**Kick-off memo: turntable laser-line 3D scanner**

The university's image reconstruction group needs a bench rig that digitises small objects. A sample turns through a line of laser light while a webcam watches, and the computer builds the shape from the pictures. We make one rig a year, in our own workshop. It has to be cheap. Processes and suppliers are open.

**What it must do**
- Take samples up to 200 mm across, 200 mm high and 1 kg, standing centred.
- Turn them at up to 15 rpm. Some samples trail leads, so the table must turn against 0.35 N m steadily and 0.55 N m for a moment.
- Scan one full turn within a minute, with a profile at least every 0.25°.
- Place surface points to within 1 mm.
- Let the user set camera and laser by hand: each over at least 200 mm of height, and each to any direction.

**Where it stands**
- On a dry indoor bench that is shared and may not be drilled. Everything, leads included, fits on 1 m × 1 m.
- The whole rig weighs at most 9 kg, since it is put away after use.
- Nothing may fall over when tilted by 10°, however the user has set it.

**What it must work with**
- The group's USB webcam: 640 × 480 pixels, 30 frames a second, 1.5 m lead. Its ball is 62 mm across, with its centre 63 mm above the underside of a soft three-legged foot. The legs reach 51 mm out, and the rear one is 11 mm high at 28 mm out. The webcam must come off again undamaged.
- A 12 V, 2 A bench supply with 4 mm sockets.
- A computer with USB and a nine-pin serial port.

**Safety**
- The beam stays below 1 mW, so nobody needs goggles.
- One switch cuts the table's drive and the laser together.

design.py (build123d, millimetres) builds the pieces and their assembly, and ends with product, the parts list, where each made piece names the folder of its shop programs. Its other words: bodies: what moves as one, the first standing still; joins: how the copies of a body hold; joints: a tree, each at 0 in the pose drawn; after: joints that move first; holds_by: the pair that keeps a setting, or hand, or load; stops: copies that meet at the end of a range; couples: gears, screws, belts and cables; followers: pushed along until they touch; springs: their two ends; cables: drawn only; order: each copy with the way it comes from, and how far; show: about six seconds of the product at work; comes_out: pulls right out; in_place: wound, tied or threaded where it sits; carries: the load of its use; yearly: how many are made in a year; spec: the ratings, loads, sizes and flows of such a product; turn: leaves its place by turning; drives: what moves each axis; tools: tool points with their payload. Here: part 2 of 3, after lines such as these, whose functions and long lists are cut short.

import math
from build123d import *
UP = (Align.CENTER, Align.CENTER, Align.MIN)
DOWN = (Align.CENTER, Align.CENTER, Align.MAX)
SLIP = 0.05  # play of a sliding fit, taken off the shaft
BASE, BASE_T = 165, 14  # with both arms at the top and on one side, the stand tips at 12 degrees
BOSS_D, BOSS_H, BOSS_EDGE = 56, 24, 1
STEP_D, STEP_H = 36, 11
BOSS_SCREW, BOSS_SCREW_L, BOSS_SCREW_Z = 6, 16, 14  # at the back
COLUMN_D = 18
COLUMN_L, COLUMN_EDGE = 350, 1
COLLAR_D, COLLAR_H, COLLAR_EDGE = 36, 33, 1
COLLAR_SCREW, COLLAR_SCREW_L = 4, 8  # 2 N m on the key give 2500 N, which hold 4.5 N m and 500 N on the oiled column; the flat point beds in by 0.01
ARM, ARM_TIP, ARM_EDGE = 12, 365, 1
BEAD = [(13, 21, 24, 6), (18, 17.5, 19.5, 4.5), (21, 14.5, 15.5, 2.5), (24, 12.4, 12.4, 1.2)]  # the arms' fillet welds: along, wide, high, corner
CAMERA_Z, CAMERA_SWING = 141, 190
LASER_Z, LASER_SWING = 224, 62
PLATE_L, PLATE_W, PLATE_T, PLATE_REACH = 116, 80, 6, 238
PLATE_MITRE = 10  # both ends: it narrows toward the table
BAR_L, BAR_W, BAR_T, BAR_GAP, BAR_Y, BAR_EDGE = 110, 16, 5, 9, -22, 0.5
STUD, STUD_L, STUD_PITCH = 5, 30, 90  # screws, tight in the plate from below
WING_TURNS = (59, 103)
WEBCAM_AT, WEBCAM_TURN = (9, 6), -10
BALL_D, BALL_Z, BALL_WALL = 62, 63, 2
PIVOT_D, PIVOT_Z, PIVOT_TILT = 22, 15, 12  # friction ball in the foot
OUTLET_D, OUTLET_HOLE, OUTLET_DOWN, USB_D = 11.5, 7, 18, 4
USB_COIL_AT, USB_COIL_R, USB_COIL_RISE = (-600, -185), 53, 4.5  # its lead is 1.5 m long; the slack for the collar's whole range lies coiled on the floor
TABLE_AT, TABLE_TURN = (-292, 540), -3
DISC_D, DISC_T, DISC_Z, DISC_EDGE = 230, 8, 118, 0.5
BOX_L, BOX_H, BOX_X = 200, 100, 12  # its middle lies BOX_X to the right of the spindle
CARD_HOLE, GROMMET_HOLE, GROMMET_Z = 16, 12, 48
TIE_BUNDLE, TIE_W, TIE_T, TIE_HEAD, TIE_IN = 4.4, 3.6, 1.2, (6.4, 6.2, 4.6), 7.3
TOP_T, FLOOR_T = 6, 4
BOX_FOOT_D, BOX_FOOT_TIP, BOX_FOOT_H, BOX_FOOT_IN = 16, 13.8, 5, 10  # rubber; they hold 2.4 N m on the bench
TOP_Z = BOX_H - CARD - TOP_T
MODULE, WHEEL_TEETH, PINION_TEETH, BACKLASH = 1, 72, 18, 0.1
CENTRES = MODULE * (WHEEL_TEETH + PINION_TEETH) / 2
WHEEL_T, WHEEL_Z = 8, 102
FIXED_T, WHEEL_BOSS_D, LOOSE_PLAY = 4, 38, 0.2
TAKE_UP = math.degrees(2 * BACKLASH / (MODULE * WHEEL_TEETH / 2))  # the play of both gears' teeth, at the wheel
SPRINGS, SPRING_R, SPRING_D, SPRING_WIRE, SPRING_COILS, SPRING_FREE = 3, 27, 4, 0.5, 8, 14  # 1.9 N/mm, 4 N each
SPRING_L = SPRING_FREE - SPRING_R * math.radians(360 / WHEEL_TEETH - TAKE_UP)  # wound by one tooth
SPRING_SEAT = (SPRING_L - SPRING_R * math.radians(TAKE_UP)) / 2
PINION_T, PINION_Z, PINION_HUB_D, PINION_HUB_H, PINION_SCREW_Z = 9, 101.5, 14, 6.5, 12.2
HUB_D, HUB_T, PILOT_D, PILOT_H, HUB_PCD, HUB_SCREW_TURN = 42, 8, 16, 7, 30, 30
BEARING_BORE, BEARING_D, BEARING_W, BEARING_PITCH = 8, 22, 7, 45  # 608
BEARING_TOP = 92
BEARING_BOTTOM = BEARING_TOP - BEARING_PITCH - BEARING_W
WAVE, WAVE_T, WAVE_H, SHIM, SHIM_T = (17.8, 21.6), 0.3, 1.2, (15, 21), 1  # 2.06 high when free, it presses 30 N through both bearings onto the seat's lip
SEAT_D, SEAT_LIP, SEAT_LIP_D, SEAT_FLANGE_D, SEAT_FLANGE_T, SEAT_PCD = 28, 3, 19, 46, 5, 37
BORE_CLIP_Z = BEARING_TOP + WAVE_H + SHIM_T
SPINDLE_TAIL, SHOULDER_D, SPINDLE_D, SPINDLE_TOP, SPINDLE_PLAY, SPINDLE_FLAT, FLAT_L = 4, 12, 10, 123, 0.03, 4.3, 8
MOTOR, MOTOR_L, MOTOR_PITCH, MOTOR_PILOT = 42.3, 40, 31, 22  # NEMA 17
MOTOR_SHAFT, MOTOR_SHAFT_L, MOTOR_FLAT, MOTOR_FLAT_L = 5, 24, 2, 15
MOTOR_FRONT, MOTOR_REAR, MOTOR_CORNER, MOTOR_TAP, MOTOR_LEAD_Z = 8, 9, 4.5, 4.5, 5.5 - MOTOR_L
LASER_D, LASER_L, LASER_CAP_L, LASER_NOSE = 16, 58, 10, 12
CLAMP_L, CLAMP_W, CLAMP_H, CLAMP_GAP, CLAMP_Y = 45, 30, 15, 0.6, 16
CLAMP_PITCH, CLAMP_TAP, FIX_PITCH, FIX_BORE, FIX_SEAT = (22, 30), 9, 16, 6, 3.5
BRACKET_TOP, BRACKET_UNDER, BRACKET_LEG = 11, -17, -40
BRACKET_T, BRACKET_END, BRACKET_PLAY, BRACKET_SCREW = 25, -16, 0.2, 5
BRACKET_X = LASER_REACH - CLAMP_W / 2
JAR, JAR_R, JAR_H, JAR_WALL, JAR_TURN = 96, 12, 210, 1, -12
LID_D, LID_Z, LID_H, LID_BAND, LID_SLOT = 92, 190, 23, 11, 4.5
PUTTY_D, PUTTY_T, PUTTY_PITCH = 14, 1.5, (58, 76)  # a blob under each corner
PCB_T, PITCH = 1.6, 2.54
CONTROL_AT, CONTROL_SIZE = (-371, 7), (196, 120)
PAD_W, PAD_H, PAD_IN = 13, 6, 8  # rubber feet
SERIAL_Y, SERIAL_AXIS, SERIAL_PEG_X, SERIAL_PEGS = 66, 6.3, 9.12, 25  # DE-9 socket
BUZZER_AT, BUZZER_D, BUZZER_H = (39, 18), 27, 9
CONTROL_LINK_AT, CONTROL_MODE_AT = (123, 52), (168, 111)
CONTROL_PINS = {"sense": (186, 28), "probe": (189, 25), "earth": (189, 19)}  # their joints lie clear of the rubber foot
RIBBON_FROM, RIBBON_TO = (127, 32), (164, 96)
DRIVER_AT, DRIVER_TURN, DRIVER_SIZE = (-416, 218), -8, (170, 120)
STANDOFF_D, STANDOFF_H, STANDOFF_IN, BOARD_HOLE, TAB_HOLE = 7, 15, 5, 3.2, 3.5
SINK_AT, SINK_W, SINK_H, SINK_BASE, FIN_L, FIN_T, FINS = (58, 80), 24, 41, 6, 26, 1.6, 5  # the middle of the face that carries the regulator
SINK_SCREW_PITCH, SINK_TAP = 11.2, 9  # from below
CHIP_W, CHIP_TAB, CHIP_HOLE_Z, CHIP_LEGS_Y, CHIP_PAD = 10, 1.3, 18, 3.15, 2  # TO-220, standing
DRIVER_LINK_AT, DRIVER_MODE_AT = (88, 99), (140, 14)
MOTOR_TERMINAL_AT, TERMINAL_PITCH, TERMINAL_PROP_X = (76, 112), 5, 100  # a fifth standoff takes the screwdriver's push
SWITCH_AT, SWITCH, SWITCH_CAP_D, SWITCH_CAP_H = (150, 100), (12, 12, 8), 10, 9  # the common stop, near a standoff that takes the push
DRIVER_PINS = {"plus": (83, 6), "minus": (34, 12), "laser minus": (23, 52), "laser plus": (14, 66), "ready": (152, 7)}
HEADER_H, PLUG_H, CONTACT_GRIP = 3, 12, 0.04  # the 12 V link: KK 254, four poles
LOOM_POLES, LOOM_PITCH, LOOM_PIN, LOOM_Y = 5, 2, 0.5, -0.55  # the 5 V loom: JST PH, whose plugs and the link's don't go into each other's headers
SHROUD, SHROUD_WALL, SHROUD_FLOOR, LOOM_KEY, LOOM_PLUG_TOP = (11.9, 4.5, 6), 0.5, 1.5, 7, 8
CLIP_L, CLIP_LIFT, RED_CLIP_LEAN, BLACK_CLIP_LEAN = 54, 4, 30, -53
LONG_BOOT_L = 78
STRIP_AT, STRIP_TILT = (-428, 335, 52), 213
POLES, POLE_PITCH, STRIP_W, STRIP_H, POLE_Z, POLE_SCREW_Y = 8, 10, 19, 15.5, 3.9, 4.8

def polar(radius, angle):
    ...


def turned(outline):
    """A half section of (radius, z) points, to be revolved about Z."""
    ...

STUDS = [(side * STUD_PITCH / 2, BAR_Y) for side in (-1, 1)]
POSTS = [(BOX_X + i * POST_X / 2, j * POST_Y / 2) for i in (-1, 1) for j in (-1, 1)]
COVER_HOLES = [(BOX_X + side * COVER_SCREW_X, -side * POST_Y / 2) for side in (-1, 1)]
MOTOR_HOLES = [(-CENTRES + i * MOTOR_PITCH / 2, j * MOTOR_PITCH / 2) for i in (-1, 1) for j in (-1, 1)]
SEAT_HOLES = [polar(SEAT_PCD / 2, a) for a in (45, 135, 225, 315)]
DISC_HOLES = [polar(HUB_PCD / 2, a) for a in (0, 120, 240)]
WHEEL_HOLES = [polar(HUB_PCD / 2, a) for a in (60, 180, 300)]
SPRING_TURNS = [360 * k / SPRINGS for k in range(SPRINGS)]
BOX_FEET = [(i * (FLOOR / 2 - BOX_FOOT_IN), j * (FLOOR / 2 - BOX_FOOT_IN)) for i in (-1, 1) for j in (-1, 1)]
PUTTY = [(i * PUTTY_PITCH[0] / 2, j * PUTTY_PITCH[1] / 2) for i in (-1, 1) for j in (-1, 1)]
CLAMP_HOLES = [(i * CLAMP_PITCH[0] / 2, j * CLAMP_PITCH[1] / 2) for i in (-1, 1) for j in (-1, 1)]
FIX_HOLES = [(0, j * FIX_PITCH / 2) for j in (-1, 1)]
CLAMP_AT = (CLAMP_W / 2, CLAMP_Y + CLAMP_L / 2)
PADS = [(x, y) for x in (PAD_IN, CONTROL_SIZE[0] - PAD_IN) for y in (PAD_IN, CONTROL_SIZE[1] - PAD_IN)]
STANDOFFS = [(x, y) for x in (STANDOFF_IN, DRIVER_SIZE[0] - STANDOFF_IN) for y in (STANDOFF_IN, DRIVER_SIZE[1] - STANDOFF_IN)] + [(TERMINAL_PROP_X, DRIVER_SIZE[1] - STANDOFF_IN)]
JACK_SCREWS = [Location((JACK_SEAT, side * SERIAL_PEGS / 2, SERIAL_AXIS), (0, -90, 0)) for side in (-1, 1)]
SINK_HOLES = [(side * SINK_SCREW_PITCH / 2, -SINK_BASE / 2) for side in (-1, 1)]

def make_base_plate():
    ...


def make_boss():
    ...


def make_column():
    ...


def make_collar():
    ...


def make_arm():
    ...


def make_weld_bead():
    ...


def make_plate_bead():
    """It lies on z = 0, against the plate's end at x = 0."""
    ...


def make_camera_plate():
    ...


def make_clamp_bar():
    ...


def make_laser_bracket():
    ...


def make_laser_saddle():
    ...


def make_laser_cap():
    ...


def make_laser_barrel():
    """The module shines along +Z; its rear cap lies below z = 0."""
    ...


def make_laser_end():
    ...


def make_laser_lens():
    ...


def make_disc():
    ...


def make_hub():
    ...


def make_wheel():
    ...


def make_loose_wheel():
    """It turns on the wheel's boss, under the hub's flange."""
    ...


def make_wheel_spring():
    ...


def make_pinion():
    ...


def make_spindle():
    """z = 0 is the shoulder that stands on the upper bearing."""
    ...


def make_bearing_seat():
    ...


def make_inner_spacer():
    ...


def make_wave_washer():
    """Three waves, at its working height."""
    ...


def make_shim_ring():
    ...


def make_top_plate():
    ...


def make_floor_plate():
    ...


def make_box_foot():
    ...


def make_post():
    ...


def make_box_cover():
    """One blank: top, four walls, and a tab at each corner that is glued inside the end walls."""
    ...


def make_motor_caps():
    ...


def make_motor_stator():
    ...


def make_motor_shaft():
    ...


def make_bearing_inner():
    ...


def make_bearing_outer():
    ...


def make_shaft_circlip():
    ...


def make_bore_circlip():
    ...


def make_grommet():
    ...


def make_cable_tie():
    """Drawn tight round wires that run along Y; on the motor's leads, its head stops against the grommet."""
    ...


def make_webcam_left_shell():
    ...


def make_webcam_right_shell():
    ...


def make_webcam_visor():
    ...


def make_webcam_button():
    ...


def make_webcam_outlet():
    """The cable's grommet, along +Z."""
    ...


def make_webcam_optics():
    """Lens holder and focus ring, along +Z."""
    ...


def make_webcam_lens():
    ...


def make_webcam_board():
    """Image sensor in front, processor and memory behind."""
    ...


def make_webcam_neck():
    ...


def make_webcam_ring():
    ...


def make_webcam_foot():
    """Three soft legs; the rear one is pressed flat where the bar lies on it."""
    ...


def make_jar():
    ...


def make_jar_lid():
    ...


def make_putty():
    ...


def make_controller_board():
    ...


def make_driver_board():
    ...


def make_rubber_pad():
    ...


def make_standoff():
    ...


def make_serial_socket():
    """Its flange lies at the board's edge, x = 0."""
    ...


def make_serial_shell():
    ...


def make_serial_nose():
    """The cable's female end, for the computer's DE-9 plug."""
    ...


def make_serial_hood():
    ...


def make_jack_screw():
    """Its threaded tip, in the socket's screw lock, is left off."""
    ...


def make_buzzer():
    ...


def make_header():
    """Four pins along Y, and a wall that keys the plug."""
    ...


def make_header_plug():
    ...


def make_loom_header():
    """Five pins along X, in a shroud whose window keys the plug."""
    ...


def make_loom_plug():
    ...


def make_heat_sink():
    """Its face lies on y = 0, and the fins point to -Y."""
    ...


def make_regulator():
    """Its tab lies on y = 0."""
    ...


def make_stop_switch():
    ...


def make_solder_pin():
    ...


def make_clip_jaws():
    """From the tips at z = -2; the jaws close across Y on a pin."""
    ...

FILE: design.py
def make_supply_boot():
    with BuildPart() as boot:
        for z, wide, high in ((20, 13, 9.5), (28, 16, 11), (CLIP_L - 10, 16, 12), (CLIP_L, 14, 10)):
            with BuildSketch(Plane.XY.offset(z)):
                RectangleRounded(wide, high, 2)
        loft(ruled=True)
        with BuildSketch(Plane.XY.offset(20)):
            RectangleRounded(7, 8, 1)
        extrude(amount=8, mode=Mode.SUBTRACT)
        with Locations(Location((0, -6, CLIP_L - 7), (90, 0, 0))):
            Hole(3, 2.5)
            with Locations((0, 0, -2.5)):
                Cylinder(2.3, 1.6, align=UP)  # the lead's screw
    return boot.part


def make_long_boot():
    with BuildPart() as boot:
        with BuildSketch(Plane.XZ):
            with BuildLine():
                Spline((5.6, 20), (7.5, 36), (7.6, 50), (4.6, 64), (3.2, LONG_BOOT_L))
                Polyline((3.2, LONG_BOOT_L), (0, LONG_BOOT_L), (0, 20), (5.6, 20))
            make_face()
        revolve(axis=Axis.Z)
        with BuildSketch(Plane.XY.offset(20)):
            RectangleRounded(7, 8, 1)
        extrude(amount=8, mode=Mode.SUBTRACT)
    return boot.part


def make_strip_housing():
    with BuildPart() as housing:
        Box(POLES * POLE_PITCH - 3, 5.6, 2.5, align=UP)
        with GridLocations(POLE_PITCH, 1, POLES, 1):
            Box(POLE_PITCH - 1, STRIP_W, 2 * POLE_Z + 2, align=UP)
            with Locations((0, -POLE_SCREW_Y), (0, POLE_SCREW_Y)):
                Cylinder(3.5, STRIP_H, align=UP)
            with Locations(Location((0, 0, POLE_Z), (90, 0, 0))):
                Cylinder(2.7, STRIP_W, mode=Mode.SUBTRACT)
            with Locations((0, -POLE_SCREW_Y, POLE_Z), (0, POLE_SCREW_Y, POLE_Z)):
                Cylinder(2.4, STRIP_H, align=UP, mode=Mode.SUBTRACT)
    return housing.part


def make_strip_tubes():
    """Each pole's brass tube with its two screws."""
    with BuildPart() as tubes:
        with Locations((0, 0, POLE_Z)), GridLocations(POLE_PITCH, 1, POLES, 1):
            Cylinder(2.7, STRIP_W - 4, rotation=(90, 0, 0))
            with Locations((0, -POLE_SCREW_Y), (0, POLE_SCREW_Y)):
                Cylinder(1.5, 7, align=UP)
                with Locations((0, 0, 7)):
                    Cylinder(2.3, 2, align=UP)
            Cylinder(1.75, STRIP_W, rotation=(90, 0, 0), mode=Mode.SUBTRACT)
    return tubes.part


def make_probe():
    with BuildPart() as probe:
        revolve(turned([(0, 0), (2, 0), (3, 2), (3, 10), (2.4, 12), (2.4, 42), (3, 44), (3, 50), (2, 52), (0, 52)]), Axis.Z)
    return probe.part


def make_earth_clip():
    with BuildPart() as clip:
        with BuildSketch(Plane.XZ):
            with BuildLine():
                Spline((2, 0), (2.6, 9), (5, 22), (4.4, 34), (2.6, 42))
                Polyline((2.6, 42), (1.2, 50), (0, 50), (0, 0), (2, 0))
            make_face()
        revolve(axis=Axis.Z)
        with Locations((0, 0, 50)):
            Box(0.6, 6, 8, align=DOWN, mode=Mode.SUBTRACT)
    return clip.part


def make_banana_plug():
    with BuildPart() as plug:
        revolve(turned([(0, 0), (2.6, 0), (4.5, 10), (4.5, 34), (2, 34), (2, 51), (1, 53), (0, 53)]), Axis.Z)  # 4 mm pin
    return plug.part


def make_usb_plug():
    with BuildPart() as plug:
        Box(8, 16, 30, align=UP)
        fillet(plug.edges(), 2)
        Box(4.5, 12, 42, align=UP)  # USB type A
    return plug.part


# Screws and nuts

def hex_key(size, z):
    with BuildSketch(Plane.XY.offset(z)) as key:
        RegularPolygon(size / 2, 6, major_radius=False)
    return key.sketch


def shank(d, length):
    return [(0, -length), (0.39 * d, -length), (d / 2, 0.11 * d - length)]


def make_sunk_screw(d, length):
    """ISO 10642"""
    with BuildPart() as screw:
        revolve(turned([*shank(d, length), (d / 2, -0.62 * d), (1.12 * d, 0), (0, 0)]), Axis.Z)
        extrude(hex_key(d / 2 + 0.5, 0), -0.4 * d, mode=Mode.SUBTRACT)
    return screw.part


def make_cap_screw(d, length):
    """ISO 4762"""
    head = 1.5 * d + 1
    with BuildPart() as screw:
        revolve(turned([*shank(d, length), (d / 2, 0), (head / 2, 0), (head / 2, 0.9 * d), (0.45 * head, d), (0, d)]), Axis.Z)
        extrude(hex_key(d / 2 + 1, d), -0.55 * d, mode=Mode.SUBTRACT)
    return screw.part


def make_button_screw(d, length):
    """ISO 7380"""
    with BuildPart() as screw:
        with BuildSketch(Plane.XZ):
            with BuildLine():
                Polyline((0.39 * d, 0.55 * d), (0, 0.55 * d), *shank(d, length), (d / 2, 0), (0.95 * d, 0), (0.95 * d, 0.08 * d))
                RadiusArc((0.95 * d, 0.08 * d), (0.39 * d, 0.55 * d), -1.1 * d)
            make_face()
        revolve(axis=Axis.Z)
        extrude(hex_key(d / 2 + 0.5, 0.55 * d), -0.35 * d, mode=Mode.SUBTRACT)
    return screw.part


def make_set_screw(d, length):
    """ISO 4026"""
    with BuildPart() as screw:
        revolve(turned([*shank(d, length), (d / 2, 0), (0, 0)]), Axis.Z)
        extrude(hex_key(d / 2, 0), -0.39 * length, mode=Mode.SUBTRACT)
    return screw.part


def make_wing_nut():
    """DIN 315 M5"""
    with BuildPart() as nut:
        for side in (-1, 1):
            with BuildSketch(Plane.XZ):
                with Locations((side * 9.1, 9.1)):
                    Circle(3.9)
                with Locations((side * 3, 3.25)):
                    Circle(2.3)
                make_hull()
            extrude(amount=1.3, both=True)
        fillet(nut.edges().group_by(Axis.Y)[0] + nut.edges().group_by(Axis.Y)[-1], 0.7)
        Cone(5.5, 4, 6.5, align=UP)
        Hole(STUD / 2)
    return nut.part


# Places

FLIP, TO_X, TO_Y = Rot(180, 0, 0), Rot(0, 90, 0), Rot(-90, 0, 0)  # these turn +Z to -Z, +X and +Y
COLUMN_R = (COLUMN_D - SLIP) / 2
CAMERA_ARM = Pos(0, 0, CAMERA_Z) * Rot(0, 0, CAMERA_SWING)
LASER_ARM = Pos(0, 0, LASER_Z) * Rot(0, 0, LASER_SWING)
COLLAR_LOCK = Pos(-COLUMN_R - COLLAR_SCREW_L, 0) * Rot(0, -90, 0)
BOSS_LOCK = Pos(0, COLUMN_R + BOSS_SCREW_L, BASE_T + BOSS_SCREW_Z) * TO_Y
PLATE = CAMERA_ARM * Pos(PLATE_REACH, 0, ARM / 2) * Rot(0, 0, 180)
PLATE_ENDS = [PLATE * Pos(side * (PLATE_L - PLATE_W * math.tan(math.radians(PLATE_MITRE))) / 2, 0) * Rot(0, 0, 90 + side * (PLATE_MITRE - 90)) for side in (-1, 1)]
FOOT = PLATE * Pos(*WEBCAM_AT, PLATE_T) * Rot(0, 0, WEBCAM_TURN)
BALL = FOOT * Pos(0, 0, BALL_Z)
OUTLET = BALL * Rot(90 + OUTLET_DOWN, 0, 0)
BRACKET = LASER_ARM * Pos(BRACKET_X, 0)
SADDLE = BRACKET * Pos(*CLAMP_AT, BRACKET_TOP)
LASER = SADDLE * Pos(0, CLAMP_L / 2 + LASER_NOSE - LASER_L, CLAMP_H) * TO_Y
TABLE = Pos(*TABLE_AT) * Rot(0, 0, TABLE_TURN)
MOTOR_FACE = TABLE * Pos(-CENTRES, 0, TOP_Z)
ROTOR = TABLE * Pos(-CENTRES, 0) * Rot(0, 0, 180 + (180 - TAKE_UP * WHEEL_TEETH / 2) / PINION_TEETH)  # a gap faces the wheel's tooth, and bears on its driving flank
WHEEL_SPLIT = TABLE * Pos(0, 0, WHEEL_Z + FIXED_T)
WHEEL_SPRINGS = [WHEEL_SPLIT * Rot(0, 0, turn) * Pos(SPRING_R, -SPRING_SEAT) * TO_Y for turn in SPRING_TURNS]
GROMMET = TABLE * Pos(BOX_X - BOX_L / 2, 0, GROMMET_Z) * Rot(0, -90, 0)
SAMPLE = Pos(*TABLE_AT, DISC_Z + DISC_T + PUTTY_T) * Rot(0, 0, JAR_TURN)
CONTROL = Pos(*CONTROL_AT, PAD_H + PCB_T)  # the boards' top faces
DRIVER = Pos(*DRIVER_AT, STANDOFF_H + PCB_T) * Rot(0, 0, DRIVER_TURN)
SERIAL = CONTROL * Pos(0, SERIAL_Y)
HEADERS = [CONTROL * Pos(*CONTROL_LINK_AT) * Rot(0, 0, 180), DRIVER * Pos(*DRIVER_LINK_AT)]
LOOM_HEADERS = [CONTROL * Pos(*CONTROL_MODE_AT) * Rot(0, 0, 180), DRIVER * Pos(*DRIVER_MODE_AT) * Rot(0, 0, 90)]
LOOM_TIES = [Pos(*at) * Rot(0, 0, turn) * Rot(rise, 0, 0) for at, turn, rise in (((-256, 215, 31), -75, 10), ((-187, 205, 21), 50, 20))]
PINS = {name: board * Pos(*at) for board, pins in ((DRIVER, DRIVER_PINS), (CONTROL, CONTROL_PINS)) for name, at in pins.items()}
CLIPS = [PINS[name] * Pos(0, 0, CLIP_LIFT) * Rot(0, lean, 0) for name, lean in (("plus", RED_CLIP_LEAN), ("minus", BLACK_CLIP_LEAN), ("laser plus", 0), ("laser minus", 0))]
STRIP = Pos(*STRIP_AT) * Rot(0, STRIP_TILT, 0) * Pos(0, 0, -STRIP_H / 2)
PROBE = Pos(-136, 52, 3) * Rot(0, 0, -32) * TO_X
EARTH_CLIP = Pos(-126, 93, 5.2) * Rot(0, 0, 122) * TO_X
BANANAS = [Pos(-560, y, 4.5) * Rot(0, -90, 0) for y in (100, 190, 135)]
USB_PLUG = Pos(-570, -90, 4) * Rot(0, -90, 0)
FAR_SERIAL = Pos(-545, 40, 8 - SERIAL_AXIS) * Rot(0, 0, 180) * Pos(56, 0)


def spot(place, x=0, y=0, z=0):
    return [round(v, 2) for v in (place * Pos(x, y, z)).position]


def way(place, x, y, z):
    return [round(v, 4) for v in (place * Pos(x, y, z)).position - place.position]


if __name__ == "__main__":
    collar, arm, bead, post, header, plug = make_collar(), make_arm(), make_weld_bead(), make_post(), make_header(), make_header_plug()
    sunk_m4, sunk_m3, cap_m4, cap_m3 = make_sunk_screw(4, 14), make_sunk_screw(3, 10), make_cap_screw(4, 10), make_cap_screw(3, 10)
    button_long, button_short, stud, wing_nut = make_button_screw(3, 20), make_button_screw(3, 8), make_button_screw(STUD, STUD_L), make_wing_nut()
    lock_screw, plate_bead, spring, box_foot, putty = make_set_screw(COLLAR_SCREW, COLLAR_SCREW_L), make_plate_bead(), make_wheel_spring(), make_box_foot(), make_putty()
    loom_header, loom_plug, tie, jack_screw = make_loom_header(), make_loom_plug(), make_cable_tie(), make_jack_screw()
    inner_ring, outer_ring, pad, standoff, pin = make_bearing_inner(), make_bearing_outer(), make_rubber_pad(), make_standoff(), make_solder_pin()
    jaws, supply_boot, long_boot, banana, hood = make_clip_jaws(), make_supply_boot(), make_long_boot(), make_banana_plug(), make_serial_hood()
    bearings = [TABLE * Pos(0, 0, z) for z in (BEARING_TOP - BEARING_W, BEARING_BOTTOM)]
    assembly = Compound(children=[
        Location() * make_base_plate(),  # Base plate-1
        Pos(0, 0, BASE_T) * make_boss(),  # Boss-1
        Pos(0, 0, BASE_T) * make_column(),  # Column-1
        BOSS_LOCK * make_set_screw(BOSS_SCREW, BOSS_SCREW_L),  # Boss screw-1
        *[link * Pos(0, 0, -COLLAR_H / 2) * collar for link in (CAMERA_ARM, LASER_ARM)],  # Collar
        *[link * arm for link in (CAMERA_ARM, LASER_ARM)],  # Arm
        *[link * bead for link in (CAMERA_ARM, LASER_ARM)],  # Weld bead
        *[link * COLLAR_LOCK * lock_screw for link in (CAMERA_ARM, LASER_ARM)],  # Collar screw
        PLATE * make_camera_plate(),  # Camera plate-1
        *[place * plate_bead for place in PLATE_ENDS],  # Plate bead
        *[PLATE * Pos(x, y) * FLIP * stud for x, y in STUDS],  # Stud
        PLATE * Pos(0, BAR_Y, PLATE_T + BAR_GAP) * make_clamp_bar(),  # Clamp bar-1
        *[PLATE * Pos(x, y, PLATE_T + BAR_GAP + BAR_T) * Rot(0, 0, turn) * wing_nut for (x, y), turn in zip(STUDS, WING_TURNS)],  # Wing nut
        FOOT * make_webcam_foot(),  # Webcam foot-1
        FOOT * make_webcam_ring(),  # Webcam ring-1
        FOOT * make_webcam_neck(),  # Webcam neck-1
        BALL * make_webcam_left_shell(),  # Webcam left shell-1
        BALL * make_webcam_right_shell(),  # Webcam right shell-1
        BALL * make_webcam_visor(),  # Webcam visor-1
        BALL * make_webcam_button(),  # Webcam button-1
        OUTLET * make_webcam_outlet(),  # Webcam outlet-1
        BALL * TO_Y * make_webcam_optics(),  # Webcam focus ring-1
        BALL * TO_Y * make_webcam_lens(),  # Webcam lens-1
        BALL * TO_Y * make_webcam_board(),  # Webcam board-1
        BRACKET * make_laser_bracket(),  # Laser bracket-1
        BRACKET * Pos(BRACKET_T / 2, -ARM / 2 - 10, 0) * Rot(90, 0, 0) * make_set_screw(BRACKET_SCREW, 10),  # Bracket screw-1
        SADDLE * make_laser_saddle(),  # Laser saddle-1
        *[SADDLE * Pos(x, y, FIX_SEAT) * cap_m3 for x, y in FIX_HOLES],  # Saddle screw
        LASER * make_laser_barrel(),  # Laser barrel-1
        LASER * make_laser_end(),  # Laser end-1
        LASER * make_laser_lens(),  # Laser lens-1
        SADDLE * Pos(0, 0, CLAMP_H + CLAMP_GAP) * make_laser_cap(),  # Laser cap-1
        *[SADDLE * Pos(x, y, 2 * CLAMP_H) * button_long for x, y in CLAMP_HOLES],  # Cap screw
        TABLE * Pos(0, 0, BOX_FOOT_H) * make_floor_plate(),  # Floor plate-1
        *[TABLE * Pos(x, y) * box_foot for x, y in BOX_FEET],  # Box foot
        *[TABLE * Pos(x, y, BOX_FOOT_H + FLOOR_T) * post for x, y in POSTS],  # Post
        *[TABLE * Pos(x, y, BOX_FOOT_H) * FLIP * sunk_m4 for x, y in POSTS],  # Floor screw
        TABLE * Pos(0, 0, TOP_Z) * make_top_plate(),  # Top plate-1
        *[TABLE * Pos(x, y, TOP_Z + TOP_T) * sunk_m4 for x, y in POSTS],  # Top screw
        TABLE * Pos(0, 0, BEARING_BOTTOM - SEAT_LIP) * make_bearing_seat(),  # Bearing seat-1
        *[TABLE * Pos(x, y, TOP_Z - SEAT_FLANGE_T) * FLIP * cap_m4 for x, y in SEAT_HOLES],  # Seat screw
        *[place * outer_ring for place in bearings],  # Bearing outer ring
        *[place * inner_ring for place in bearings],  # Bearing inner ring
        TABLE * Pos(0, 0, BEARING_BOTTOM + BEARING_W) * make_inner_spacer(),  # Inner spacer-1
        TABLE * Pos(0, 0, BEARING_TOP) * make_wave_washer(),  # Wave washer-1
        TABLE * Pos(0, 0, BEARING_TOP + WAVE_H) * make_shim_ring(),  # Shim ring-1
        TABLE * Pos(0, 0, BORE_CLIP_Z) * make_bore_circlip(),  # Bore circlip-1
        TABLE * Pos(0, 0, BEARING_BOTTOM) * FLIP * make_shaft_circlip(),  # Shaft circlip-1
        TABLE * Pos(0, 0, BEARING_TOP) * Rot(0, 0, HUB_SCREW_TURN) * make_spindle(),  # Spindle-1
        MOTOR_FACE * make_motor_caps(),  # Motor caps-1
        MOTOR_FACE * make_motor_stator(),  # Motor stator-1
        ROTOR * Pos(0, 0, TOP_Z) * make_motor_shaft(),  # Motor shaft-1
        *[TABLE * Pos(x, y, TOP_Z + TOP_T) * sunk_m3 for x, y in MOTOR_HOLES],  # Motor screw
        TABLE * Pos(BOX_X, 0) * make_box_cover(),  # Box cover-1
        GROMMET * make_grommet(),  # Grommet-1
        TABLE * Pos(BOX_X - BOX_L / 2 + TIE_IN, 0, GROMMET_Z) * Rot(0, 0, 90) * tie,  # Cable tie-1
        *[place * tie for place in LOOM_TIES],  # Loom tie
        *[TABLE * Pos(x, y, BOX_H) * button_short for x, y in COVER_HOLES],  # Cover screw
        ROTOR * Pos(0, 0, PINION_Z) * make_pinion(),  # Pinion-1
        ROTOR * Pos(MOTOR_FLAT + 5, 0, PINION_Z + PINION_SCREW_Z) * TO_X * make_set_screw(3, 5),  # Pinion screw-1
        TABLE * Pos(0, 0, WHEEL_Z) * make_hub(),  # Hub-1
        TABLE * Rot(0, 0, HUB_SCREW_TURN) * Pos(SPINDLE_FLAT + 16, 0, DISC_Z - HUB_T / 2) * TO_X * make_set_screw(4, 16),  # Hub screw-1
        TABLE * Pos(0, 0, WHEEL_Z) * make_wheel(),  # Wheel-1
        WHEEL_SPLIT * Rot(0, 0, TAKE_UP) * make_loose_wheel(),  # Loose wheel-1
        *[place * spring for place in WHEEL_SPRINGS],  # Wheel spring
        *[TABLE * Pos(x, y, WHEEL_Z) * FLIP * sunk_m4 for x, y in WHEEL_HOLES],  # Wheel screw
        TABLE * Pos(0, 0, DISC_Z) * make_disc(),  # Disc-1
        *[TABLE * Pos(x, y, DISC_Z + DISC_T) * sunk_m4 for x, y in DISC_HOLES],  # Disc screw
        *[SAMPLE * Pos(x, y, -PUTTY_T) * putty for x, y in PUTTY],  # Putty
        SAMPLE * make_jar(),  # Jar-1
        SAMPLE * Pos(0, 0, LID_Z) * make_jar_lid(),  # Jar lid-1
        CONTROL * Pos(0, 0, -PCB_T) * make_controller_board(),  # Controller board-1
        *[CONTROL * Pos(x, y, -PCB_T) * pad for x, y in PADS],  # Rubber foot
        SERIAL * make_serial_socket(),  # Serial socket-1
        SERIAL * make_serial_shell(),  # Serial plug shell-1
        FAR_SERIAL * make_serial_nose(),  # Serial plug nose-1
        *[place * hood for place in (SERIAL, FAR_SERIAL)],  # Serial plug hood
        *[place * seat * jack_screw for place in (SERIAL, FAR_SERIAL) for seat in JACK_SCREWS],  # Serial plug screw
        CONTROL * Pos(*BUZZER_AT) * make_buzzer(),  # Buzzer-1
        DRIVER * Pos(0, 0, -PCB_T) * make_driver_board(),  # Driver board-1
        *[DRIVER * Pos(x, y, -PCB_T - STANDOFF_H) * standoff for x, y in STANDOFFS],  # Standoff
        *[DRIVER * Pos(x, y) * button_short for x, y in STANDOFFS],  # Board screw
        DRIVER * Pos(*SINK_AT) * make_heat_sink(),  # Heat sink-1
        DRIVER * Pos(*SINK_AT) * make_regulator(),  # Regulator-1
        DRIVER * Pos(*SWITCH_AT) * make_stop_switch(),  # Stop switch-1
        DRIVER * Pos(*SINK_AT) * Pos(0, CHIP_TAB, CHIP_HOLE_Z) * TO_Y * make_button_screw(3, 6),  # Regulator screw-1
        *[DRIVER * Pos(*SINK_AT) * Pos(x, y, -PCB_T) * FLIP * button_short for x, y in SINK_HOLES],  # Sink screw
        *[place * header for place in HEADERS],  # Header
        *[place * plug for place in HEADERS],  # Header plug
        *[place * loom_header for place in LOOM_HEADERS],  # Loom header
        *[place * loom_plug for place in LOOM_HEADERS],  # Loom plug
        *[place * pin for place in PINS.values()],  # Solder pin
        *[place * jaws for place in CLIPS],  # Clip jaws
        CLIPS[0] * supply_boot,  # Red supply boot-1
        CLIPS[1] * supply_boot,  # Black supply boot-1
        CLIPS[2] * long_boot,  # Red long boot-1
        CLIPS[3] * long_boot,  # Black long boot-1
        STRIP * make_strip_housing(),  # Terminal strip-1
        STRIP * make_strip_tubes(),  # Terminal tubes-1
        PROBE * make_probe(),  # Probe-1
        EARTH_CLIP * make_earth_clip(),  # Earth clip-1
        BANANAS[0] * banana,  # Red banana plug-1
        BANANAS[1] * banana,  # Black banana plug-1
        BANANAS[2] * banana,  # Orange banana plug-1
        USB_PLUG * make_usb_plug(),  # USB plug-1
    ])


# Wiring
# 12 V, 2 A: bench supply, red and black leads, clips on the driver board, 0.8 A slow fuse, series diode against swapped clips. The rig draws 0.6 A at most.
#   Behind the diode: the controller, by the red and black wires of the link; its 7805 gives it 5 V, 0.1 A.
#   Behind the latching stop switch (1 A, it carries 0.5) and a soft start (0.4 A into the reservoir): the A4988 chopper, set to 0.7 A;
#   terminal block, four wires, terminal strip, motor leads. At top speed a 6.3 ohm phase takes 7.3 of the 11.4 V.
# 5 V, 0.05 A: the driver's 7805, behind the stop switch, for the chopper's logic and the laser (35 mA, switched by a transistor);
#   two clips, red and blue wires, terminal strip, laser cable.
# 5 V, 0.3 A: the computer's USB port, by the webcam's own cable.
# Signals: step and direction in the link; enable, eighth step, reset, laser and their return in the long loom; both run pole to like pole.
#   The driver's 5 V (ready: the stop is released) by the red wire to the controller and by the orange lead to the bench; commands by the serial cable.
#   The table's angle is counted in sixteenth steps, 12800 a turn and eight to a profile, so a full scan at 30 frames a second runs at 1.1 rpm; above 3 rpm it starts on a ramp of 0.2 s.
#   No brake, encoder, index sensor or fan.

def lead(d, finish, *points):
    """A cable through points; a name among them is the body that carries those after it."""
    body, route = "frame", []
    for point in points:
        if isinstance(point, str):
            body = point
        else:
            route.append((body, Vector(*point)))
    steps = [(b[1] - a[1]).normalized() for a, b in zip(route, route[1:])]
    ways = [steps[0], *[(a + b).normalized() for a, b in zip(steps, steps[1:])], steps[-1]]
    return {"d": d, "finish": finish, "through": [[body, [round(v, 2) for v in at], [round(v, 3) for v in along]] for (body, at), along in zip(route, ways)]}


def out_of(place, x, y, z, *, reach=8):
    """Two points that leave an end straight along its +Z."""
    return [spot(place, x, y, z), spot(place, x, y, z + reach)]


def plug_wire(header, pole):
    return out_of(HEADERS[header], 0, (pole - 1.5) * PITCH, HEADER_H + PLUG_H - 2)


def strip_wire(pole, side):
    """From a pole's tube out of the strip's front (-1) or back (1)."""
    return [spot(STRIP, ((POLES - 1) / 2 - pole) * POLE_PITCH, side * y, POLE_Z) for y in (POLE_SCREW_Y, STRIP_W / 2 + 4)]


def terminal_wire(pole):
    return [spot(DRIVER * Pos(*MOTOR_TERMINAL_AT), TERMINAL_PITCH * pole, y, z) for y, z in ((3, 4), (9, 4), (16, 11))]


def motor_lead(k, pole, finish):
    y, (gy, gz) = (k - 1.5) * 1.5, polar(1.6, 90 * k + 45)
    wall = BOX_X - BOX_L / 2
    return lead(1.2, finish, spot(MOTOR_FACE, 1.5 - MOTOR / 2, y, MOTOR_LEAD_Z), spot(MOTOR_FACE, -MOTOR / 2 - 3, y, MOTOR_LEAD_Z), spot(TABLE, wall + 17, gy + y / 2, GROMMET_Z + 7 + gz),
                spot(TABLE, wall + 10, gy, GROMMET_Z + gz), spot(TABLE, wall - 6, gy, GROMMET_Z + gz), (-408 - 2 * k, 505, 46 + 2 * k), (-412 - 2 * k, 420, 30 + 4 * k), *strip_wire(pole, 1)[::-1])


def loom_wire(k, finish):
    """A long wire between the boards, through both ties, its slack in two loops on the floor."""
    a, b, (x, z) = (k - 2) * 1.8, (0, 3, -1, 4, 1)[k], polar(1.4, 360 * k / LOOM_POLES)
    far, near = [out_of(place, (k - 2) * LOOM_PITCH, 0, LOOM_PLUG_TOP - 2, reach=5) for place in LOOM_HEADERS]
    first, second = [[spot(place, x, y, z) for y in (-TIE_W, TIE_W)] for place in LOOM_TIES]
    return lead(1.5, finish, *near, (-268, 213 + a, 32 + z), *first, (-238, 222 + 2 * a, 35 + a), (-215, 230 + a, 33 - a), (-190, 248 + a, 33 + a), (-160, 264 - 2 * a, 26 + b), (-132, 262 + 2 * a, 13 + a),
                (-118 + a, 238, 5 + b), (-132 + a, 207 + a, 5 + b), (-161, 196 + 2 * a, 13 - a), *second, (-199 + a, 222, 27 + b), (-180, 236 + a, 26 - a), (-152, 234 - 2 * a, 17 + b),
                (-137 + a, 215, 11 + a), (-150 + a, 184 + a, 9 + b), (-170 + a, 156, 12 + b), (-192 - a, 134, 22 + b), *far[::-1])


LASER_SPLIT = (-410, 385, 22)
USB_COIL = [spot(Pos(*USB_COIL_AT), *polar(USB_COIL_R, -turn), USB_D / 2 + USB_COIL_RISE * turn / 360) for turn in range(45, 1035, 45)]
cables = [
    lead(USB_D, "black rubber", "webcam", spot(OUTLET, 0, 0, -2), spot(OUTLET, 0, 0, BALL_D / 2 + 5), "camera arm", (-235, -88, 198), (-249, -102, 177), (-263, -108, 156), (-284, -110, 136), "frame",
         (-311, -110, 110), (-334, -108, 88), (-356, -105, 75), (-386, -102, 63), (-417, -100, 52), (-470, -125, 24), (-505, -160, 5), *USB_COIL, (-556, -129, 7), (-539, -109, 4), *out_of(USB_PLUG * FLIP, 0, 0, 0, reach=18)[::-1]),
    lead(3, "dark grey rubber", "laser head", *out_of(LASER * FLIP, 0, 0, LASER_CAP_L - 2, reach=12), (190, 268, 232), "frame", (235, 275, 150), (240, 235, 50), (225, 150, 2), (170, -60, 2), (80, -175, 2),
         (-120, -195, 2), (-400, -195, 2), (-500, -180, 9), (-528, -110, 12), (-520, 0, 9), (-520, 60, 13), (-522, 200, 12), (-520, 300, 2), (-505, 385, 2), (-455, 410, 3), (-417, 408, 10), LASER_SPLIT),
    lead(1.2, "red plastic", LASER_SPLIT, (-410, 368, 33), *strip_wire(5, 1)[::-1]),
    lead(1.2, "black plastic", LASER_SPLIT, (-406, 368, 30), *strip_wire(6, 1)[::-1]),
    *[motor_lead(k, pole, finish) for k, (pole, finish) in enumerate(((7, "green plastic"), (4, "black plastic"), (3, "blue plastic"), (2, "red plastic")))],
    lead(1.5, "red plastic", *strip_wire(2, -1), (-436, 310, 76), (-426, 306, 95), (-405, 312, 98), (-370, 335, 80), (-335, 345, 48), *terminal_wire(0)[::-1]),
    lead(1.5, "#4a72c8 plastic", *strip_wire(3, -1), (-431, 306, 72), (-424, 303, 93), (-404, 308, 102), (-375, 325, 96), (-335, 342, 60), *terminal_wire(1)[::-1]),
    lead(1.5, "#4a72c8 plastic", *strip_wire(4, -1), (-421, 305, 80), (-416, 305, 113), (-390, 310, 118), (-359, 320, 102), (-335, 335, 65), *terminal_wire(2)[::-1]),
    lead(1.5, "green plastic", *strip_wire(7, -1), (-389, 306, 62), (-372, 300, 101), (-351, 310, 119), (-328, 325, 105), (-316, 338, 70), *terminal_wire(3)[::-1]),
    lead(1.5, "red plastic", *strip_wire(5, -1), (-418, 304, 70), (-411, 292, 100), (-401, 284, 113), *out_of(CLIPS[2], 0, 0, LONG_BOOT_L)[::-1]),
    lead(1.5, "#4a72c8 plastic", *strip_wire(6, -1), (-408, 302, 78), (-404, 282, 106), (-393, 270, 115), *out_of(CLIPS[3], 0, 0, LONG_BOOT_L)[::-1]),
    lead(4, "#e03c30 rubber", spot(CLIPS[0], -7, 0, CLIP_L - 4), (-331, 198, 60), (-372, 170, 42), (-420, 150, 23), (-452, 130, 12), (-500, 104, 3), *out_of(BANANAS[0] * FLIP, 0, 0, 0, reach=18)[::-1]),
    lead(4, "black rubber", spot(CLIPS[1], -7, 0, CLIP_L - 4), (-445, 226, 40), (-470, 212, 27), (-505, 195, 6), *out_of(BANANAS[1] * FLIP, 0, 0, 0, reach=18)[::-1]),
    lead(2, "#f08040 plastic", spot(PINS["ready"], 0, 0, 8), (-277, 192, 27), (-298, 180, 18), (-323, 175, 12), (-351, 172, 18), (-380, 168, 26), (-400, 168, 35), (-421, 165, 32), (-442, 160, 30), (-462, 150, 16),
         (-500, 139, 3), *out_of(BANANAS[2] * FLIP, 0, 0, 0, reach=18)[::-1]),
    lead(1.5, "#a02020 plastic", *plug_wire(0, 0), (-258, 88, 44), (-276, 130, 60), (-294, 200, 72), (-313, 265, 68), *plug_wire(1, 0)[::-1]),

    lead(1.5, "black plastic", *plug_wire(0, 1), (-255, 85, 48), (-269, 130, 66), (-285, 200, 82), (-308, 262, 72), *plug_wire(1, 1)[::-1]),
    lead(1.5, "#208040 plastic", *plug_wire(0, 2), (-252, 80, 45), (-263, 120, 58), (-272, 170, 75), (-285, 215, 77), (-307, 275, 66), *plug_wire(1, 2)[::-1]),
    lead(1.5, "#e0c030 plastic", *plug_wire(0, 3), (-249, 76, 47), (-255, 120, 65), (-266, 170, 82), (-279, 210, 85), (-304, 275, 70), *plug_wire(1, 3)[::-1]),
    *[loom_wire(k, finish) for k, finish in enumerate(("white plastic", "#50a030 plastic", "#e0c030 plastic", "#e8a0a8 plastic", "#a02020 plastic"))],
    lead(1.5, "#a02020 plastic", spot(PINS["ready"], 0, 0, 10), (-258, 203, 38), (-243, 202, 41), (-226, 185, 30), (-229, 165, 13), (-243, 162, 12), (-246, 200, 28), (-226, 230, 47), (-201, 230, 50), (-177, 215, 44), (-165, 190, 31),
         (-169, 168, 17), (-179, 150, 5), (-173, 139, 2), (-166, 134, 10), (-172, 131, 21), (-182, 128, 25), (-188, 116, 22), (-184, 75, 19), spot(PINS["sense"], 0, 0, 8)),
    lead(1.5, "#e0c030 plastic", spot(PINS["probe"], 0, 0, 7), (-170, 40, 11), (-155, 54, 3), *out_of(PROBE * FLIP, 0, 0, 0)[::-1]),
    lead(2, "dark grey rubber", spot(PINS["earth"], 0, 0, 7), (-160, 32, 15), (-135, 43, 13), (-108, 54, 5), (-108, 72, 4), *out_of(EARTH_CLIP * FLIP, 0, 0, 0)[::-1]),
    lead(5, "#d8d4b8 rubber", spot(SERIAL, -53, 0, SERIAL_AXIS), spot(SERIAL, -70, 0, SERIAL_AXIS), (-485, 58, 5), spot(FAR_SERIAL, -70, 0, SERIAL_AXIS), spot(FAR_SERIAL, -53, 0, SERIAL_AXIS)),
    *[lead(1.2, "light grey plastic", spot(CONTROL, RIBBON_FROM[0], RIBBON_FROM[1] + k * PITCH, 0.5), spot(CONTROL, RIBBON_FROM[0] + 1, RIBBON_FROM[1] + 1 + k * PITCH, 4), (-229, 52 + k, 15 + 0.9 * k), (-212, 78 + k, 20 + k),
           spot(CONTROL, RIBBON_TO[0], RIBBON_TO[1] - 4 + k, 9 + k), spot(CONTROL, RIBBON_TO[0] - k * PITCH, RIBBON_TO[1], 0.5)) for k in range(4)],  # ribbon jumper
]


def made(folder, material, finish, **more):
    return {"folder": folder, "material": material, "finish": finish, **more}


def bought(name, material, finish, grams, **more):
    return {"bought": name, "material": material, "finish": finish, "grams": grams, **more}


def thread(male, d, pitch, start, end):
    return {"male": male, "d": d, "pitch": pitch, "from": start, "to": end}


def each(name, count, first=1):
    return [f"{name}-{k}" for k in range(first, count + 1)]


def put(copies, source=(0, 0, 1), travel=40):
    return {"put": [copies] if isinstance(copies, str) else copies, "from": list(source), "travel": travel}


STEEL, ALUMINIUM, ACETAL, BELOW = "mild steel S235", "aluminium 6061-T6", "acetal (POM)", (0, 0, -1)
WEBCAM = "USB ball webcam 640 x 480, 5 V 0.3 A, with foot and friction ball joint"
STEPPER = "NEMA stepper motor 17, 42 x 40, D shaft 5, 200 steps, 0.85 A, 6.3 ohm, 10 mH, 0.36 N m"
LINE_LASER = "line laser module 650 nm, 5 V 0.2 W, beam under 1 mW, 16 x 68"
CLIP, SERIAL_PLUG, TERMINALS = "crocodile clip, insulated, 10 A", "DE-9 serial cable, male to female, straight through, with hoods", "terminal strip, 8 poles, 4 mm2, 450 V, 32 A"
WEBCAM_BALL = [f"Webcam {part}-1" for part in ("neck", "left shell", "right shell", "visor", "button", "outlet", "focus ring", "lens", "board")]
LASER_MODULE = ["Laser barrel-1", "Laser end-1", "Laser lens-1"]
BOOTS = ["Red supply boot-1", "Black supply boot-1", "Red long boot-1", "Black long boot-1"]
ON_THE_FLOOR = ["Probe-1", "Earth clip-1", "Red banana plug-1", "Black banana plug-1", "Orange banana plug-1", "USB plug-1"]
BETWEEN_COLLARS = LASER_Z - CAMERA_Z - COLLAR_H
ABOVE_BOSS = CAMERA_Z - COLLAR_H / 2 - BASE_T - BOSS_H - STEP_H
BELOW_TOP = BASE_T + COLUMN_L - LASER_Z - COLLAR_H / 2
BRACKET_IN, BRACKET_OUT = BEAD[-1][0] - BRACKET_X, ARM_TIP - BRACKET_T - BRACKET_X

product = {
    "name": "Turntable laser-line 3D scanner",
    "yearly": 1,
    "pieces": {
        "Base plate": made("base_plate", STEEL, "#6e675e steel"),
        "Boss": made("boss", STEEL, "steel"),
        "Column": made("column", "steel C45", "ground steel"),
        "Collar": made("collar", STEEL, "steel"),
        "Arm": made("arm", STEEL, "steel"),
        "Camera plate": made("camera_plate", STEEL, "steel", threads=[thread(False, STUD, 0.8, [x, y, 0], [x, y, PLATE_T]) for x, y in STUDS]),
        "Clamp bar": made("clamp_bar", "steel C45", "steel"),
        "Laser bracket": made("laser_bracket", ALUMINIUM, "aluminium"),
        "Laser saddle": made("laser_saddle", ALUMINIUM, "aluminium"),
        "Laser cap": made("laser_cap", ALUMINIUM, "aluminium"),
        "Disc": made("disc", ACETAL, "black plastic"),
        "Hub": made("hub", ALUMINIUM, "aluminium"),
        "Wheel": made("wheel", ACETAL, "black plastic"),
        "Loose wheel": made("loose_wheel", ACETAL, "black plastic"),
        "Wheel spring": made("wheel_spring", "spring steel", "spring steel"),
        "Pinion": made("pinion", "steel C45", "steel"),
        "Spindle": made("spindle", "steel C45", "steel"),
        "Bearing seat": made("bearing_seat", ALUMINIUM, "aluminium"),
        "Inner spacer": made("inner_spacer", ALUMINIUM, "aluminium"),
        "Top plate": made("top_plate", ALUMINIUM, "aluminium"),
        "Floor plate": made("floor_plate", ALUMINIUM, "aluminium"),
        "Post": made("post", ALUMINIUM, "aluminium"),
        "Box cover": made("box_cover", "card", "#cdb08c card"),
        "Controller board": made("controller_board", "FR4", "#5a2428 plastic"),
        "Driver board": made("driver_board", "FR4", "#b09a48 plastic"),
        "Weld bead": bought("MIG welding wire G3Si1, laid as a 4 mm fillet", "mild steel", "steel", 5),
        "Plate bead": bought("MIG welding wire G3Si1, laid as a 4 mm fillet", "mild steel", "steel", 0.8),
        "Boss screw": {"bought": f"ISO4026 M{BOSS_SCREW}x{BOSS_SCREW_L}"},
        "Collar screw": {"bought": f"ISO4026 M{COLLAR_SCREW}x{COLLAR_SCREW_L}"},
        "Stud": {"bought": f"ISO7380 M{STUD}x{STUD_L}", "finish": "zinc steel"},
        "Wing nut": bought("wing nut M5, German form, span 26, steel", "mild steel", "zinc steel", 5, threads=[thread(False, 5, 0.8, [0, 0, 0], [0, 0, 6.5])]),
        "Webcam foot": bought(WEBCAM, "TPE", "#3a3c44 rubber", 45),
        "Webcam ring": bought(WEBCAM, "ABS", "#e4e2da plastic", 1),
        "Webcam neck": bought(WEBCAM, "PC", "#b4bcc0 plastic", 8),
        "Webcam left shell": bought(WEBCAM, "ABS", "#c4c8d0 paint", 12),
        "Webcam right shell": bought(WEBCAM, "ABS", "#c4c8d0 paint", 12),
        "Webcam visor": bought(WEBCAM, "ABS", "black plastic", 5),
        "Webcam button": bought(WEBCAM, "ABS", "black plastic", 1),
        "Webcam outlet": bought(WEBCAM, "TPE", "black rubber", 0.5),
        "Webcam focus ring": bought(WEBCAM, "ABS", "black plastic", 7),
        "Webcam lens": bought(WEBCAM, "glass", "clear", 1),
        "Webcam board": bought(WEBCAM, "FR4", "green plastic", 6),
        "Bracket screw": {"bought": "ISO4026 M5x10"},
        "Saddle screw": {"bought": "ISO4762 M3x10"},
        "Cap screw": {"bought": "ISO7380 M3x20", "finish": "black steel"},
        "Laser barrel": bought(LINE_LASER, "aluminium", "dark grey paint", 22),
        "Laser end": bought(LINE_LASER, "aluminium", "black paint", 3),
        "Laser lens": bought(LINE_LASER, "acrylic", "clear", 0.2),
        "Floor screw": {"bought": "ISO10642 M4x14"},
        "Top screw": {"bought": "ISO10642 M4x14"},
        "Wheel screw": {"bought": "ISO10642 M4x14"},
        "Disc screw": {"bought": "ISO10642 M4x14", "finish": "black steel"},
        "Seat screw": {"bought": "ISO4762 M4x10"},
        "Motor screw": {"bought": "ISO10642 M3x10"},
        "Pinion screw": {"bought": "ISO4026 M3x5"},  # set with threadlocker, which is not drawn
        "Hub screw": {"bought": "ISO4026 M4x16"},  # set with threadlocker, which is not drawn
        "Board screw": {"bought": "ISO7380 M3x8"},
        "Regulator screw": {"bought": "ISO7380 M3x6"},
        "Sink screw": {"bought": "ISO7380 M3x8"},
        "Bearing outer ring": {"bought": "BEARING 608"},
        "Bearing inner ring": {"bought": "BEARING 608"},
        "Wave washer": bought("wave spring washer for bearing 608, 21.6 x 17.8 x 0.3, 30 N", "spring steel", "bright steel", 0.28, flexible=True),
        "Shim ring": bought("shim ring 15 x 21 x 1, steel, DIN 988", "steel strip, cold rolled", "steel", 1.3),
        "Box foot": bought("self-adhesive rubber foot, round, 16 x 5", "rubber", "black rubber", 0.9),
        "Bore circlip": bought("bore circlip DIN 472 22 x 1, groove 23 x 1.1", "spring steel", "blackened spring steel", 1, flexible=True),
        "Shaft circlip": bought("shaft circlip DIN 471 8 x 0.8, groove 7.6 x 0.9", "spring steel", "blackened spring steel", 0.2, flexible=True),
        "Motor caps": bought(STEPPER, "die-cast aluminium", "aluminium", 53, threads=[thread(False, 3, 0.5, [x + CENTRES, y, 0], [x + CENTRES, y, -MOTOR_TAP]) for x, y in MOTOR_HOLES]),
        "Motor stator": bought(STEPPER, "laminated steel", "black paint", 223),
        "Motor shaft": bought(STEPPER, "stainless steel 303", "ground steel", 4),
        "Grommet": bought("rubber grommet for a 12 mm hole, 12 x 8, 2 mm panel", "rubber", "black rubber", 1, flexible=True),
        "Cable tie": bought("cable tie 3.6 x 140, nylon, 180 N", "pa66", "natural white nylon", 0.7, flexible=True),
        "Loom tie": bought("cable tie 3.6 x 140, nylon, 180 N", "pa66", "natural white nylon", 0.7, flexible=True),
        "Cover screw": {"bought": "ISO7380 M3x8"},
        "Jar": bought("sample jar with lid, 96 x 96 x 213", "HDPE", "white plastic", 80, prop=True),
        "Jar lid": bought("sample jar with lid, 96 x 96 x 213", "PP", "#2c55b0 plastic", 20, prop=True),
        "Putty": bought("reusable adhesive putty, pressed flat", "butyl rubber", "#8fb4d4 rubber", 0.4),
        "Rubber foot": bought("self-adhesive rubber foot, square, 13 x 6", "rubber", "dark grey rubber", 1),
        "Serial socket": bought("DE-9 board socket, angled", "PBT-GF30", "#5c6066 plastic", 9),
        "Serial plug shell": bought(SERIAL_PLUG, "steel", "nickel", 5),
        "Serial plug nose": bought(SERIAL_PLUG, "steel", "nickel", 5),
        "Serial plug screw": bought(SERIAL_PLUG, "steel", "nickel", 2),
        "Serial plug hood": bought(SERIAL_PLUG, "PVC", "#d8d4b8 plastic", 20),
        "Buzzer": bought("piezo sounder 27 x 9, 5 V", "ABS", "black plastic", 3),
        "Standoff": bought("nylon hexagon standoff M3 x 15", "PA6", "black plastic", 0.5, threads=[thread(False, 3, 0.5, [0, 0, 0], [0, 0, STANDOFF_H])]),
        "Heat sink": bought("finned heat sink 24 x 32 x 41, 8 K/W", "aluminium", "black paint", 38, threads=[
            thread(False, 3, 0.5, [0, 0, CHIP_HOLE_Z], [0, -SINK_BASE, CHIP_HOLE_Z]), *[thread(False, 3, 0.5, [x, y, 0], [x, y, SINK_TAP]) for x, y in SINK_HOLES]]),
        "Regulator": bought("L7805 voltage regulator chip, TO-220, 5 V 1 A", "epoxy and tinned copper", "black plastic", 2),
        "Stop switch": bought("latching push switch for boards, 12 x 12, 12 V 1 A, red cap", "PBT-GF30", "red plastic", 3),
        "Header": bought("keyed board header, 4 pins, 2.54 pitch, 3 A", "PA6 and tinned brass", "black plastic", 0.5),
        "Header plug": bought("keyed crimp plug, 4 poles, 2.54 pitch, 3 A", "PA6", "black plastic", 0.6),
        "Loom header": bought("shrouded board header JST PH, 5 pins, 2.0 pitch, 2 A", "PA6 and tinned brass", "white plastic", 0.3),
        "Loom plug": bought("keyed crimp plug JST PH, 5 poles, 2.0 pitch, 2 A", "PA6", "white plastic", 0.3),
        "Solder pin": bought("solder pin 1.3 x 11", "brass", "tin", 0.15),
        "Clip jaws": bought(CLIP, "mild steel, nickel-plated", "nickel", 6),
        "Red supply boot": bought(CLIP, "PVC", "#e04038 plastic", 4),
        "Black supply boot": bought(CLIP, "PVC", "black plastic", 4),
        "Red long boot": bought(CLIP, "PVC", "#a02020 plastic", 3),
        "Black long boot": bought(CLIP, "PVC", "black plastic", 3),
        "Terminal strip": bought(TERMINALS, "PA6", "white plastic", 11),
        "Terminal tubes": bought(TERMINALS, "brass", "brass", 17),
        "Probe": bought("test probe with lead", "PA6", "white plastic", 3),
        "Earth clip": bought("earth clip with lead", "PVC", "black plastic", 3),
        "Red banana plug": bought("banana plug 4 mm, 10 A", "PVC", "red plastic", 6),
        "Black banana plug": bought("banana plug 4 mm, 10 A", "PVC", "black plastic", 6),
        "Orange banana plug": bought("banana plug 4 mm, 10 A", "PVC", "#f08040 plastic", 6),
        "USB plug": bought("USB type A plug, moulded on", "PVC", "black plastic", 8),
    },
    "bodies": {
        "frame": ["Base plate-1"],
        "camera arm": ["Collar-1", "Arm-1", "Weld bead-1", "Collar screw-1", "Camera plate-1", *each("Plate bead", 2), "Clamp bar-1", *each("Stud", 2), *each("Wing nut", 2), "Webcam foot-1", "Webcam ring-1"],
        "webcam": WEBCAM_BALL,  # its visor and focus ring are drawn fixed
        "laser arm": ["Collar-2", "Arm-2", "Weld bead-2", "Collar screw-2"],
        "laser head": ["Laser bracket-1", "Bracket screw-1", "Laser saddle-1", "Laser cap-1", *each("Saddle screw", 2), *each("Cap screw", 4)],
        "laser module": LASER_MODULE,
        "table": ["Spindle-1", *each("Bearing inner ring", 2), "Inner spacer-1", "Shaft circlip-1", "Hub-1", "Hub screw-1", "Wheel-1", *each("Wheel screw", 3), *each("Wheel spring", SPRINGS),
                  "Disc-1", *each("Disc screw", 3), *each("Putty", 4), "Jar-1", "Jar lid-1"],
        "loose wheel": ["Loose wheel-1"],
        "rotor": ["Motor shaft-1", "Pinion-1", "Pinion screw-1"],
    },
    "joins": [
        ["Boss-1", "Base plate-1", "weld"], ["Arm-1", "Collar-1", "weld"], ["Arm-2", "Collar-2", "weld"], ["Camera plate-1", "Arm-1", "weld"],  # fillet welds; the bead under the boss is left off
        *[[f"Weld bead-{k}", f"{piece}-{k}", "weld"] for k in (1, 2) for piece in ("Collar", "Arm")],
        *[[bead, piece, "weld"] for bead in each("Plate bead", 2) for piece in ("Camera plate-1", "Arm-1")],
        *[[ring, "Spindle-1", "press"] for ring in each("Bearing inner ring", 2)],
        *[pair for blob in each("Putty", 4) for pair in ([blob, "Disc-1", "rests"], ["Jar-1", blob, "rests"])],  # the putty's tack keeps the sample from creeping round, and lets go by hand
        *[[foot, "Floor plate-1", "glue"] for foot in each("Box foot", 4)],
        *[[foot, "Controller board-1", "glue"] for foot in each("Rubber foot", 4)],
        # These are soldered by legs through the boards, which are left off
        *[[part, "Controller board-1", "solder"] for part in ("Serial socket-1", "Buzzer-1", "Header-1", "Loom header-1", *each("Solder pin", 8, 6))],
        *[[part, "Driver board-1", "solder"] for part in ("Regulator-1", "Stop switch-1", "Header-2", "Loom header-2", *each("Solder pin", 5))],
        # Plugs hold by their sprung contacts, and pull off by hand
        ["Serial plug shell-1", "Serial socket-1", "press"],
        *[[f"{plug}-{k}", f"{header}-{k}", "press"] for plug, header in (("Header plug", "Header"), ("Loom plug", "Loom header")) for k in (1, 2)],
        *[[f"Clip jaws-{k}", f"Solder pin-{pin}", "clamp"] for k, pin in ((1, 1), (2, 2), (3, 4), (4, 3))],
    ],
    "joints": [
        {"name": "table", "type": "hinge", "on": "frame", "moves": "table", "at": spot(TABLE, z=DISC_Z), "axis": [0, 0, 1]},
        {"name": "motor", "type": "hinge", "on": "frame", "moves": "rotor", "at": spot(MOTOR_FACE), "axis": [0, 0, 1]},
        {"name": "take-up", "type": "hinge", "on": "table", "moves": "loose wheel", "at": spot(WHEEL_SPLIT), "axis": [0, 0, 1], "range": [-TAKE_UP, TAKE_UP]},
        # Each collar turns all round once the other is out of its way; the leads lie loose on the floor and follow.
        {"name": "camera", "type": "turn-slide", "on": "frame", "moves": "camera arm", "at": [0, 0, CAMERA_Z], "axis": [0, 0, 1],
         "range": {"slide": [-ABOVE_BOSS, BETWEEN_COLLARS + BELOW_TOP], "turn": [-180, 180]}, "after": {"laser.slide": BELOW_TOP}, "holds_by": ["Collar screw-1", "Column-1"]},
        {"name": "laser", "type": "turn-slide", "on": "frame", "moves": "laser arm", "at": [0, 0, LASER_Z], "axis": [0, 0, 1],
         "range": {"slide": [-BETWEEN_COLLARS - ABOVE_BOSS, BELOW_TOP], "turn": [-180, 180]}, "after": {"camera.slide": -ABOVE_BOSS}, "comes_out": True, "holds_by": ["Collar screw-2", "Column-1"]},
        {"name": "reach", "type": "slide", "on": "laser arm", "moves": "laser head", "at": spot(BRACKET), "axis": way(LASER_ARM, 1, 0, 0),
         "range": [BRACKET_IN, BRACKET_OUT], "comes_out": True, "holds_by": ["Bracket screw-1", "Arm-2"]},
        {"name": "line", "type": "turn-slide", "on": "laser head", "moves": "laser module", "at": spot(LASER), "axis": way(LASER, 0, 0, 1),
         "range": {"slide": [-LASER_NOSE - CLAMP_L, LASER_L + LASER_CAP_L - LASER_NOSE], "turn": [-180, 180]}, "comes_out": True, "holds_by": ["Laser barrel-1", "Laser cap-1"]},  # sets the line upright
        {"name": "webcam", "type": "ball", "on": "camera arm", "moves": "webcam", "at": spot(FOOT, z=PIVOT_Z), "axis": [0, 0, 1], "range": [-PIVOT_TILT, PIVOT_TILT], "holds_by": ["Webcam neck-1", "Webcam foot-1"]},
    ],
    "stops": [
        {"joint": "camera.slide", "at": -ABOVE_BOSS, "between": ["Collar-1", "Boss-1"]},
        {"joint": "camera.slide", "at": BETWEEN_COLLARS + BELOW_TOP, "between": ["Collar-1", "Collar-2"]},
        {"joint": "laser.slide", "at": -BETWEEN_COLLARS - ABOVE_BOSS, "between": ["Collar-2", "Collar-1"]},
        {"joint": "reach", "at": BRACKET_IN, "between": ["Laser bracket-1", "Weld bead-2"]},
    ],
    "couples": [{"follows": "motor", "drive": "table", "ratio": -WHEEL_TEETH / PINION_TEETH, "between": ["Pinion-1", "Wheel-1"]}],
    "followers": [{"joint": "take-up", "between": ["Loose wheel-1", "Pinion-1"], "toward": 1}],
    "springs": [{"copy": f"Wheel spring-{k}", "from": ["table", spot(place)], "to": ["loose wheel", spot(place, z=SPRING_L)]} for k, place in enumerate(WHEEL_SPRINGS, 1)],
    "drives": [{"joint": "table", "by": ["Motor stator-1", "Motor shaft-1"], "rated": 0.35, "peak": 0.55, "speed": 90, "brake": False}],  # 0.7 A holds 0.21 N m at every microstep: 0.75 behind gears of 4 to 1
    "tools": [{"on": "Disc-1", "at": spot(TABLE, z=DISC_Z + DISC_T), "payload_kg": 1}],
    "carries": [{"on": ["Disc-1"], "newtons": 10}],
    "cables": cables,
    "order": [
        put("Base plate-1"), put("Boss-1"), put("Column-1", travel=50), put("Boss screw-1", (0, 1, 0)),
        {"group": "camera link", "steps": [
            put("Collar-1"), put("Arm-1", way(CAMERA_ARM, 1, 0, 0)), {"put": ["Weld bead-1"], "in_place": "poured"}, put("Camera plate-1"),
            {"put": each("Plate bead", 2), "in_place": "poured"}, put(each("Stud", 2), BELOW)]},
        put("@camera link", travel=COLUMN_L), put("Collar screw-1", way(CAMERA_ARM, -1, 0, 0)),
        {"group": "laser link", "steps": [put("Collar-2"), put("Arm-2", way(LASER_ARM, 1, 0, 0)), {"put": ["Weld bead-2"], "in_place": "poured"}]},
        put("@laser link", travel=COLUMN_L), put("Collar screw-2", way(LASER_ARM, -1, 0, 0)),
        put(["Webcam foot-1", "Webcam ring-1", *WEBCAM_BALL]),
        {"put": ["Clamp bar-1"], "path": [[0, 0, STUD_L - PLATE_T - BAR_GAP + 1], way(PLATE, 0, -50, 0)]}, put(each("Wing nut", 2), travel=14),
        put("Laser bracket-1", way(LASER_ARM, 1, 0, 0), 60), put("Bracket screw-1", way(LASER_ARM, 0, -1, 0)), put("Laser saddle-1"), put(each("Saddle screw", 2)),
        put(LASER_MODULE), put("Laser cap-1"), put(each("Cap screw", 4)),
        {"group": "spindle", "steps": [
            put("Spindle-1"), put(["Bearing inner ring-1", "Bearing outer ring-1"], BELOW, 60), put("Inner spacer-1", BELOW, 60),
            put(["Bearing inner ring-2", "Bearing outer ring-2"], BELOW), put("Shaft circlip-1", BELOW)]},
        {"group": "drive", "steps": [
            put("Bearing seat-1"), put("@spindle", travel=70), put("Wave washer-1"), put("Shim ring-1"), put("Bore circlip-1"), put("Top plate-1"), put(each("Seat screw", 4), BELOW, 70),
            put(["Motor caps-1", "Motor stator-1", "Motor shaft-1"], BELOW), put(each("Motor screw", 4)),
            put(each("Post", 4), BELOW), put(each("Top screw", 4)), put("Floor plate-1", BELOW), put(each("Floor screw", 4), BELOW), put(each("Box foot", 4), BELOW)]},
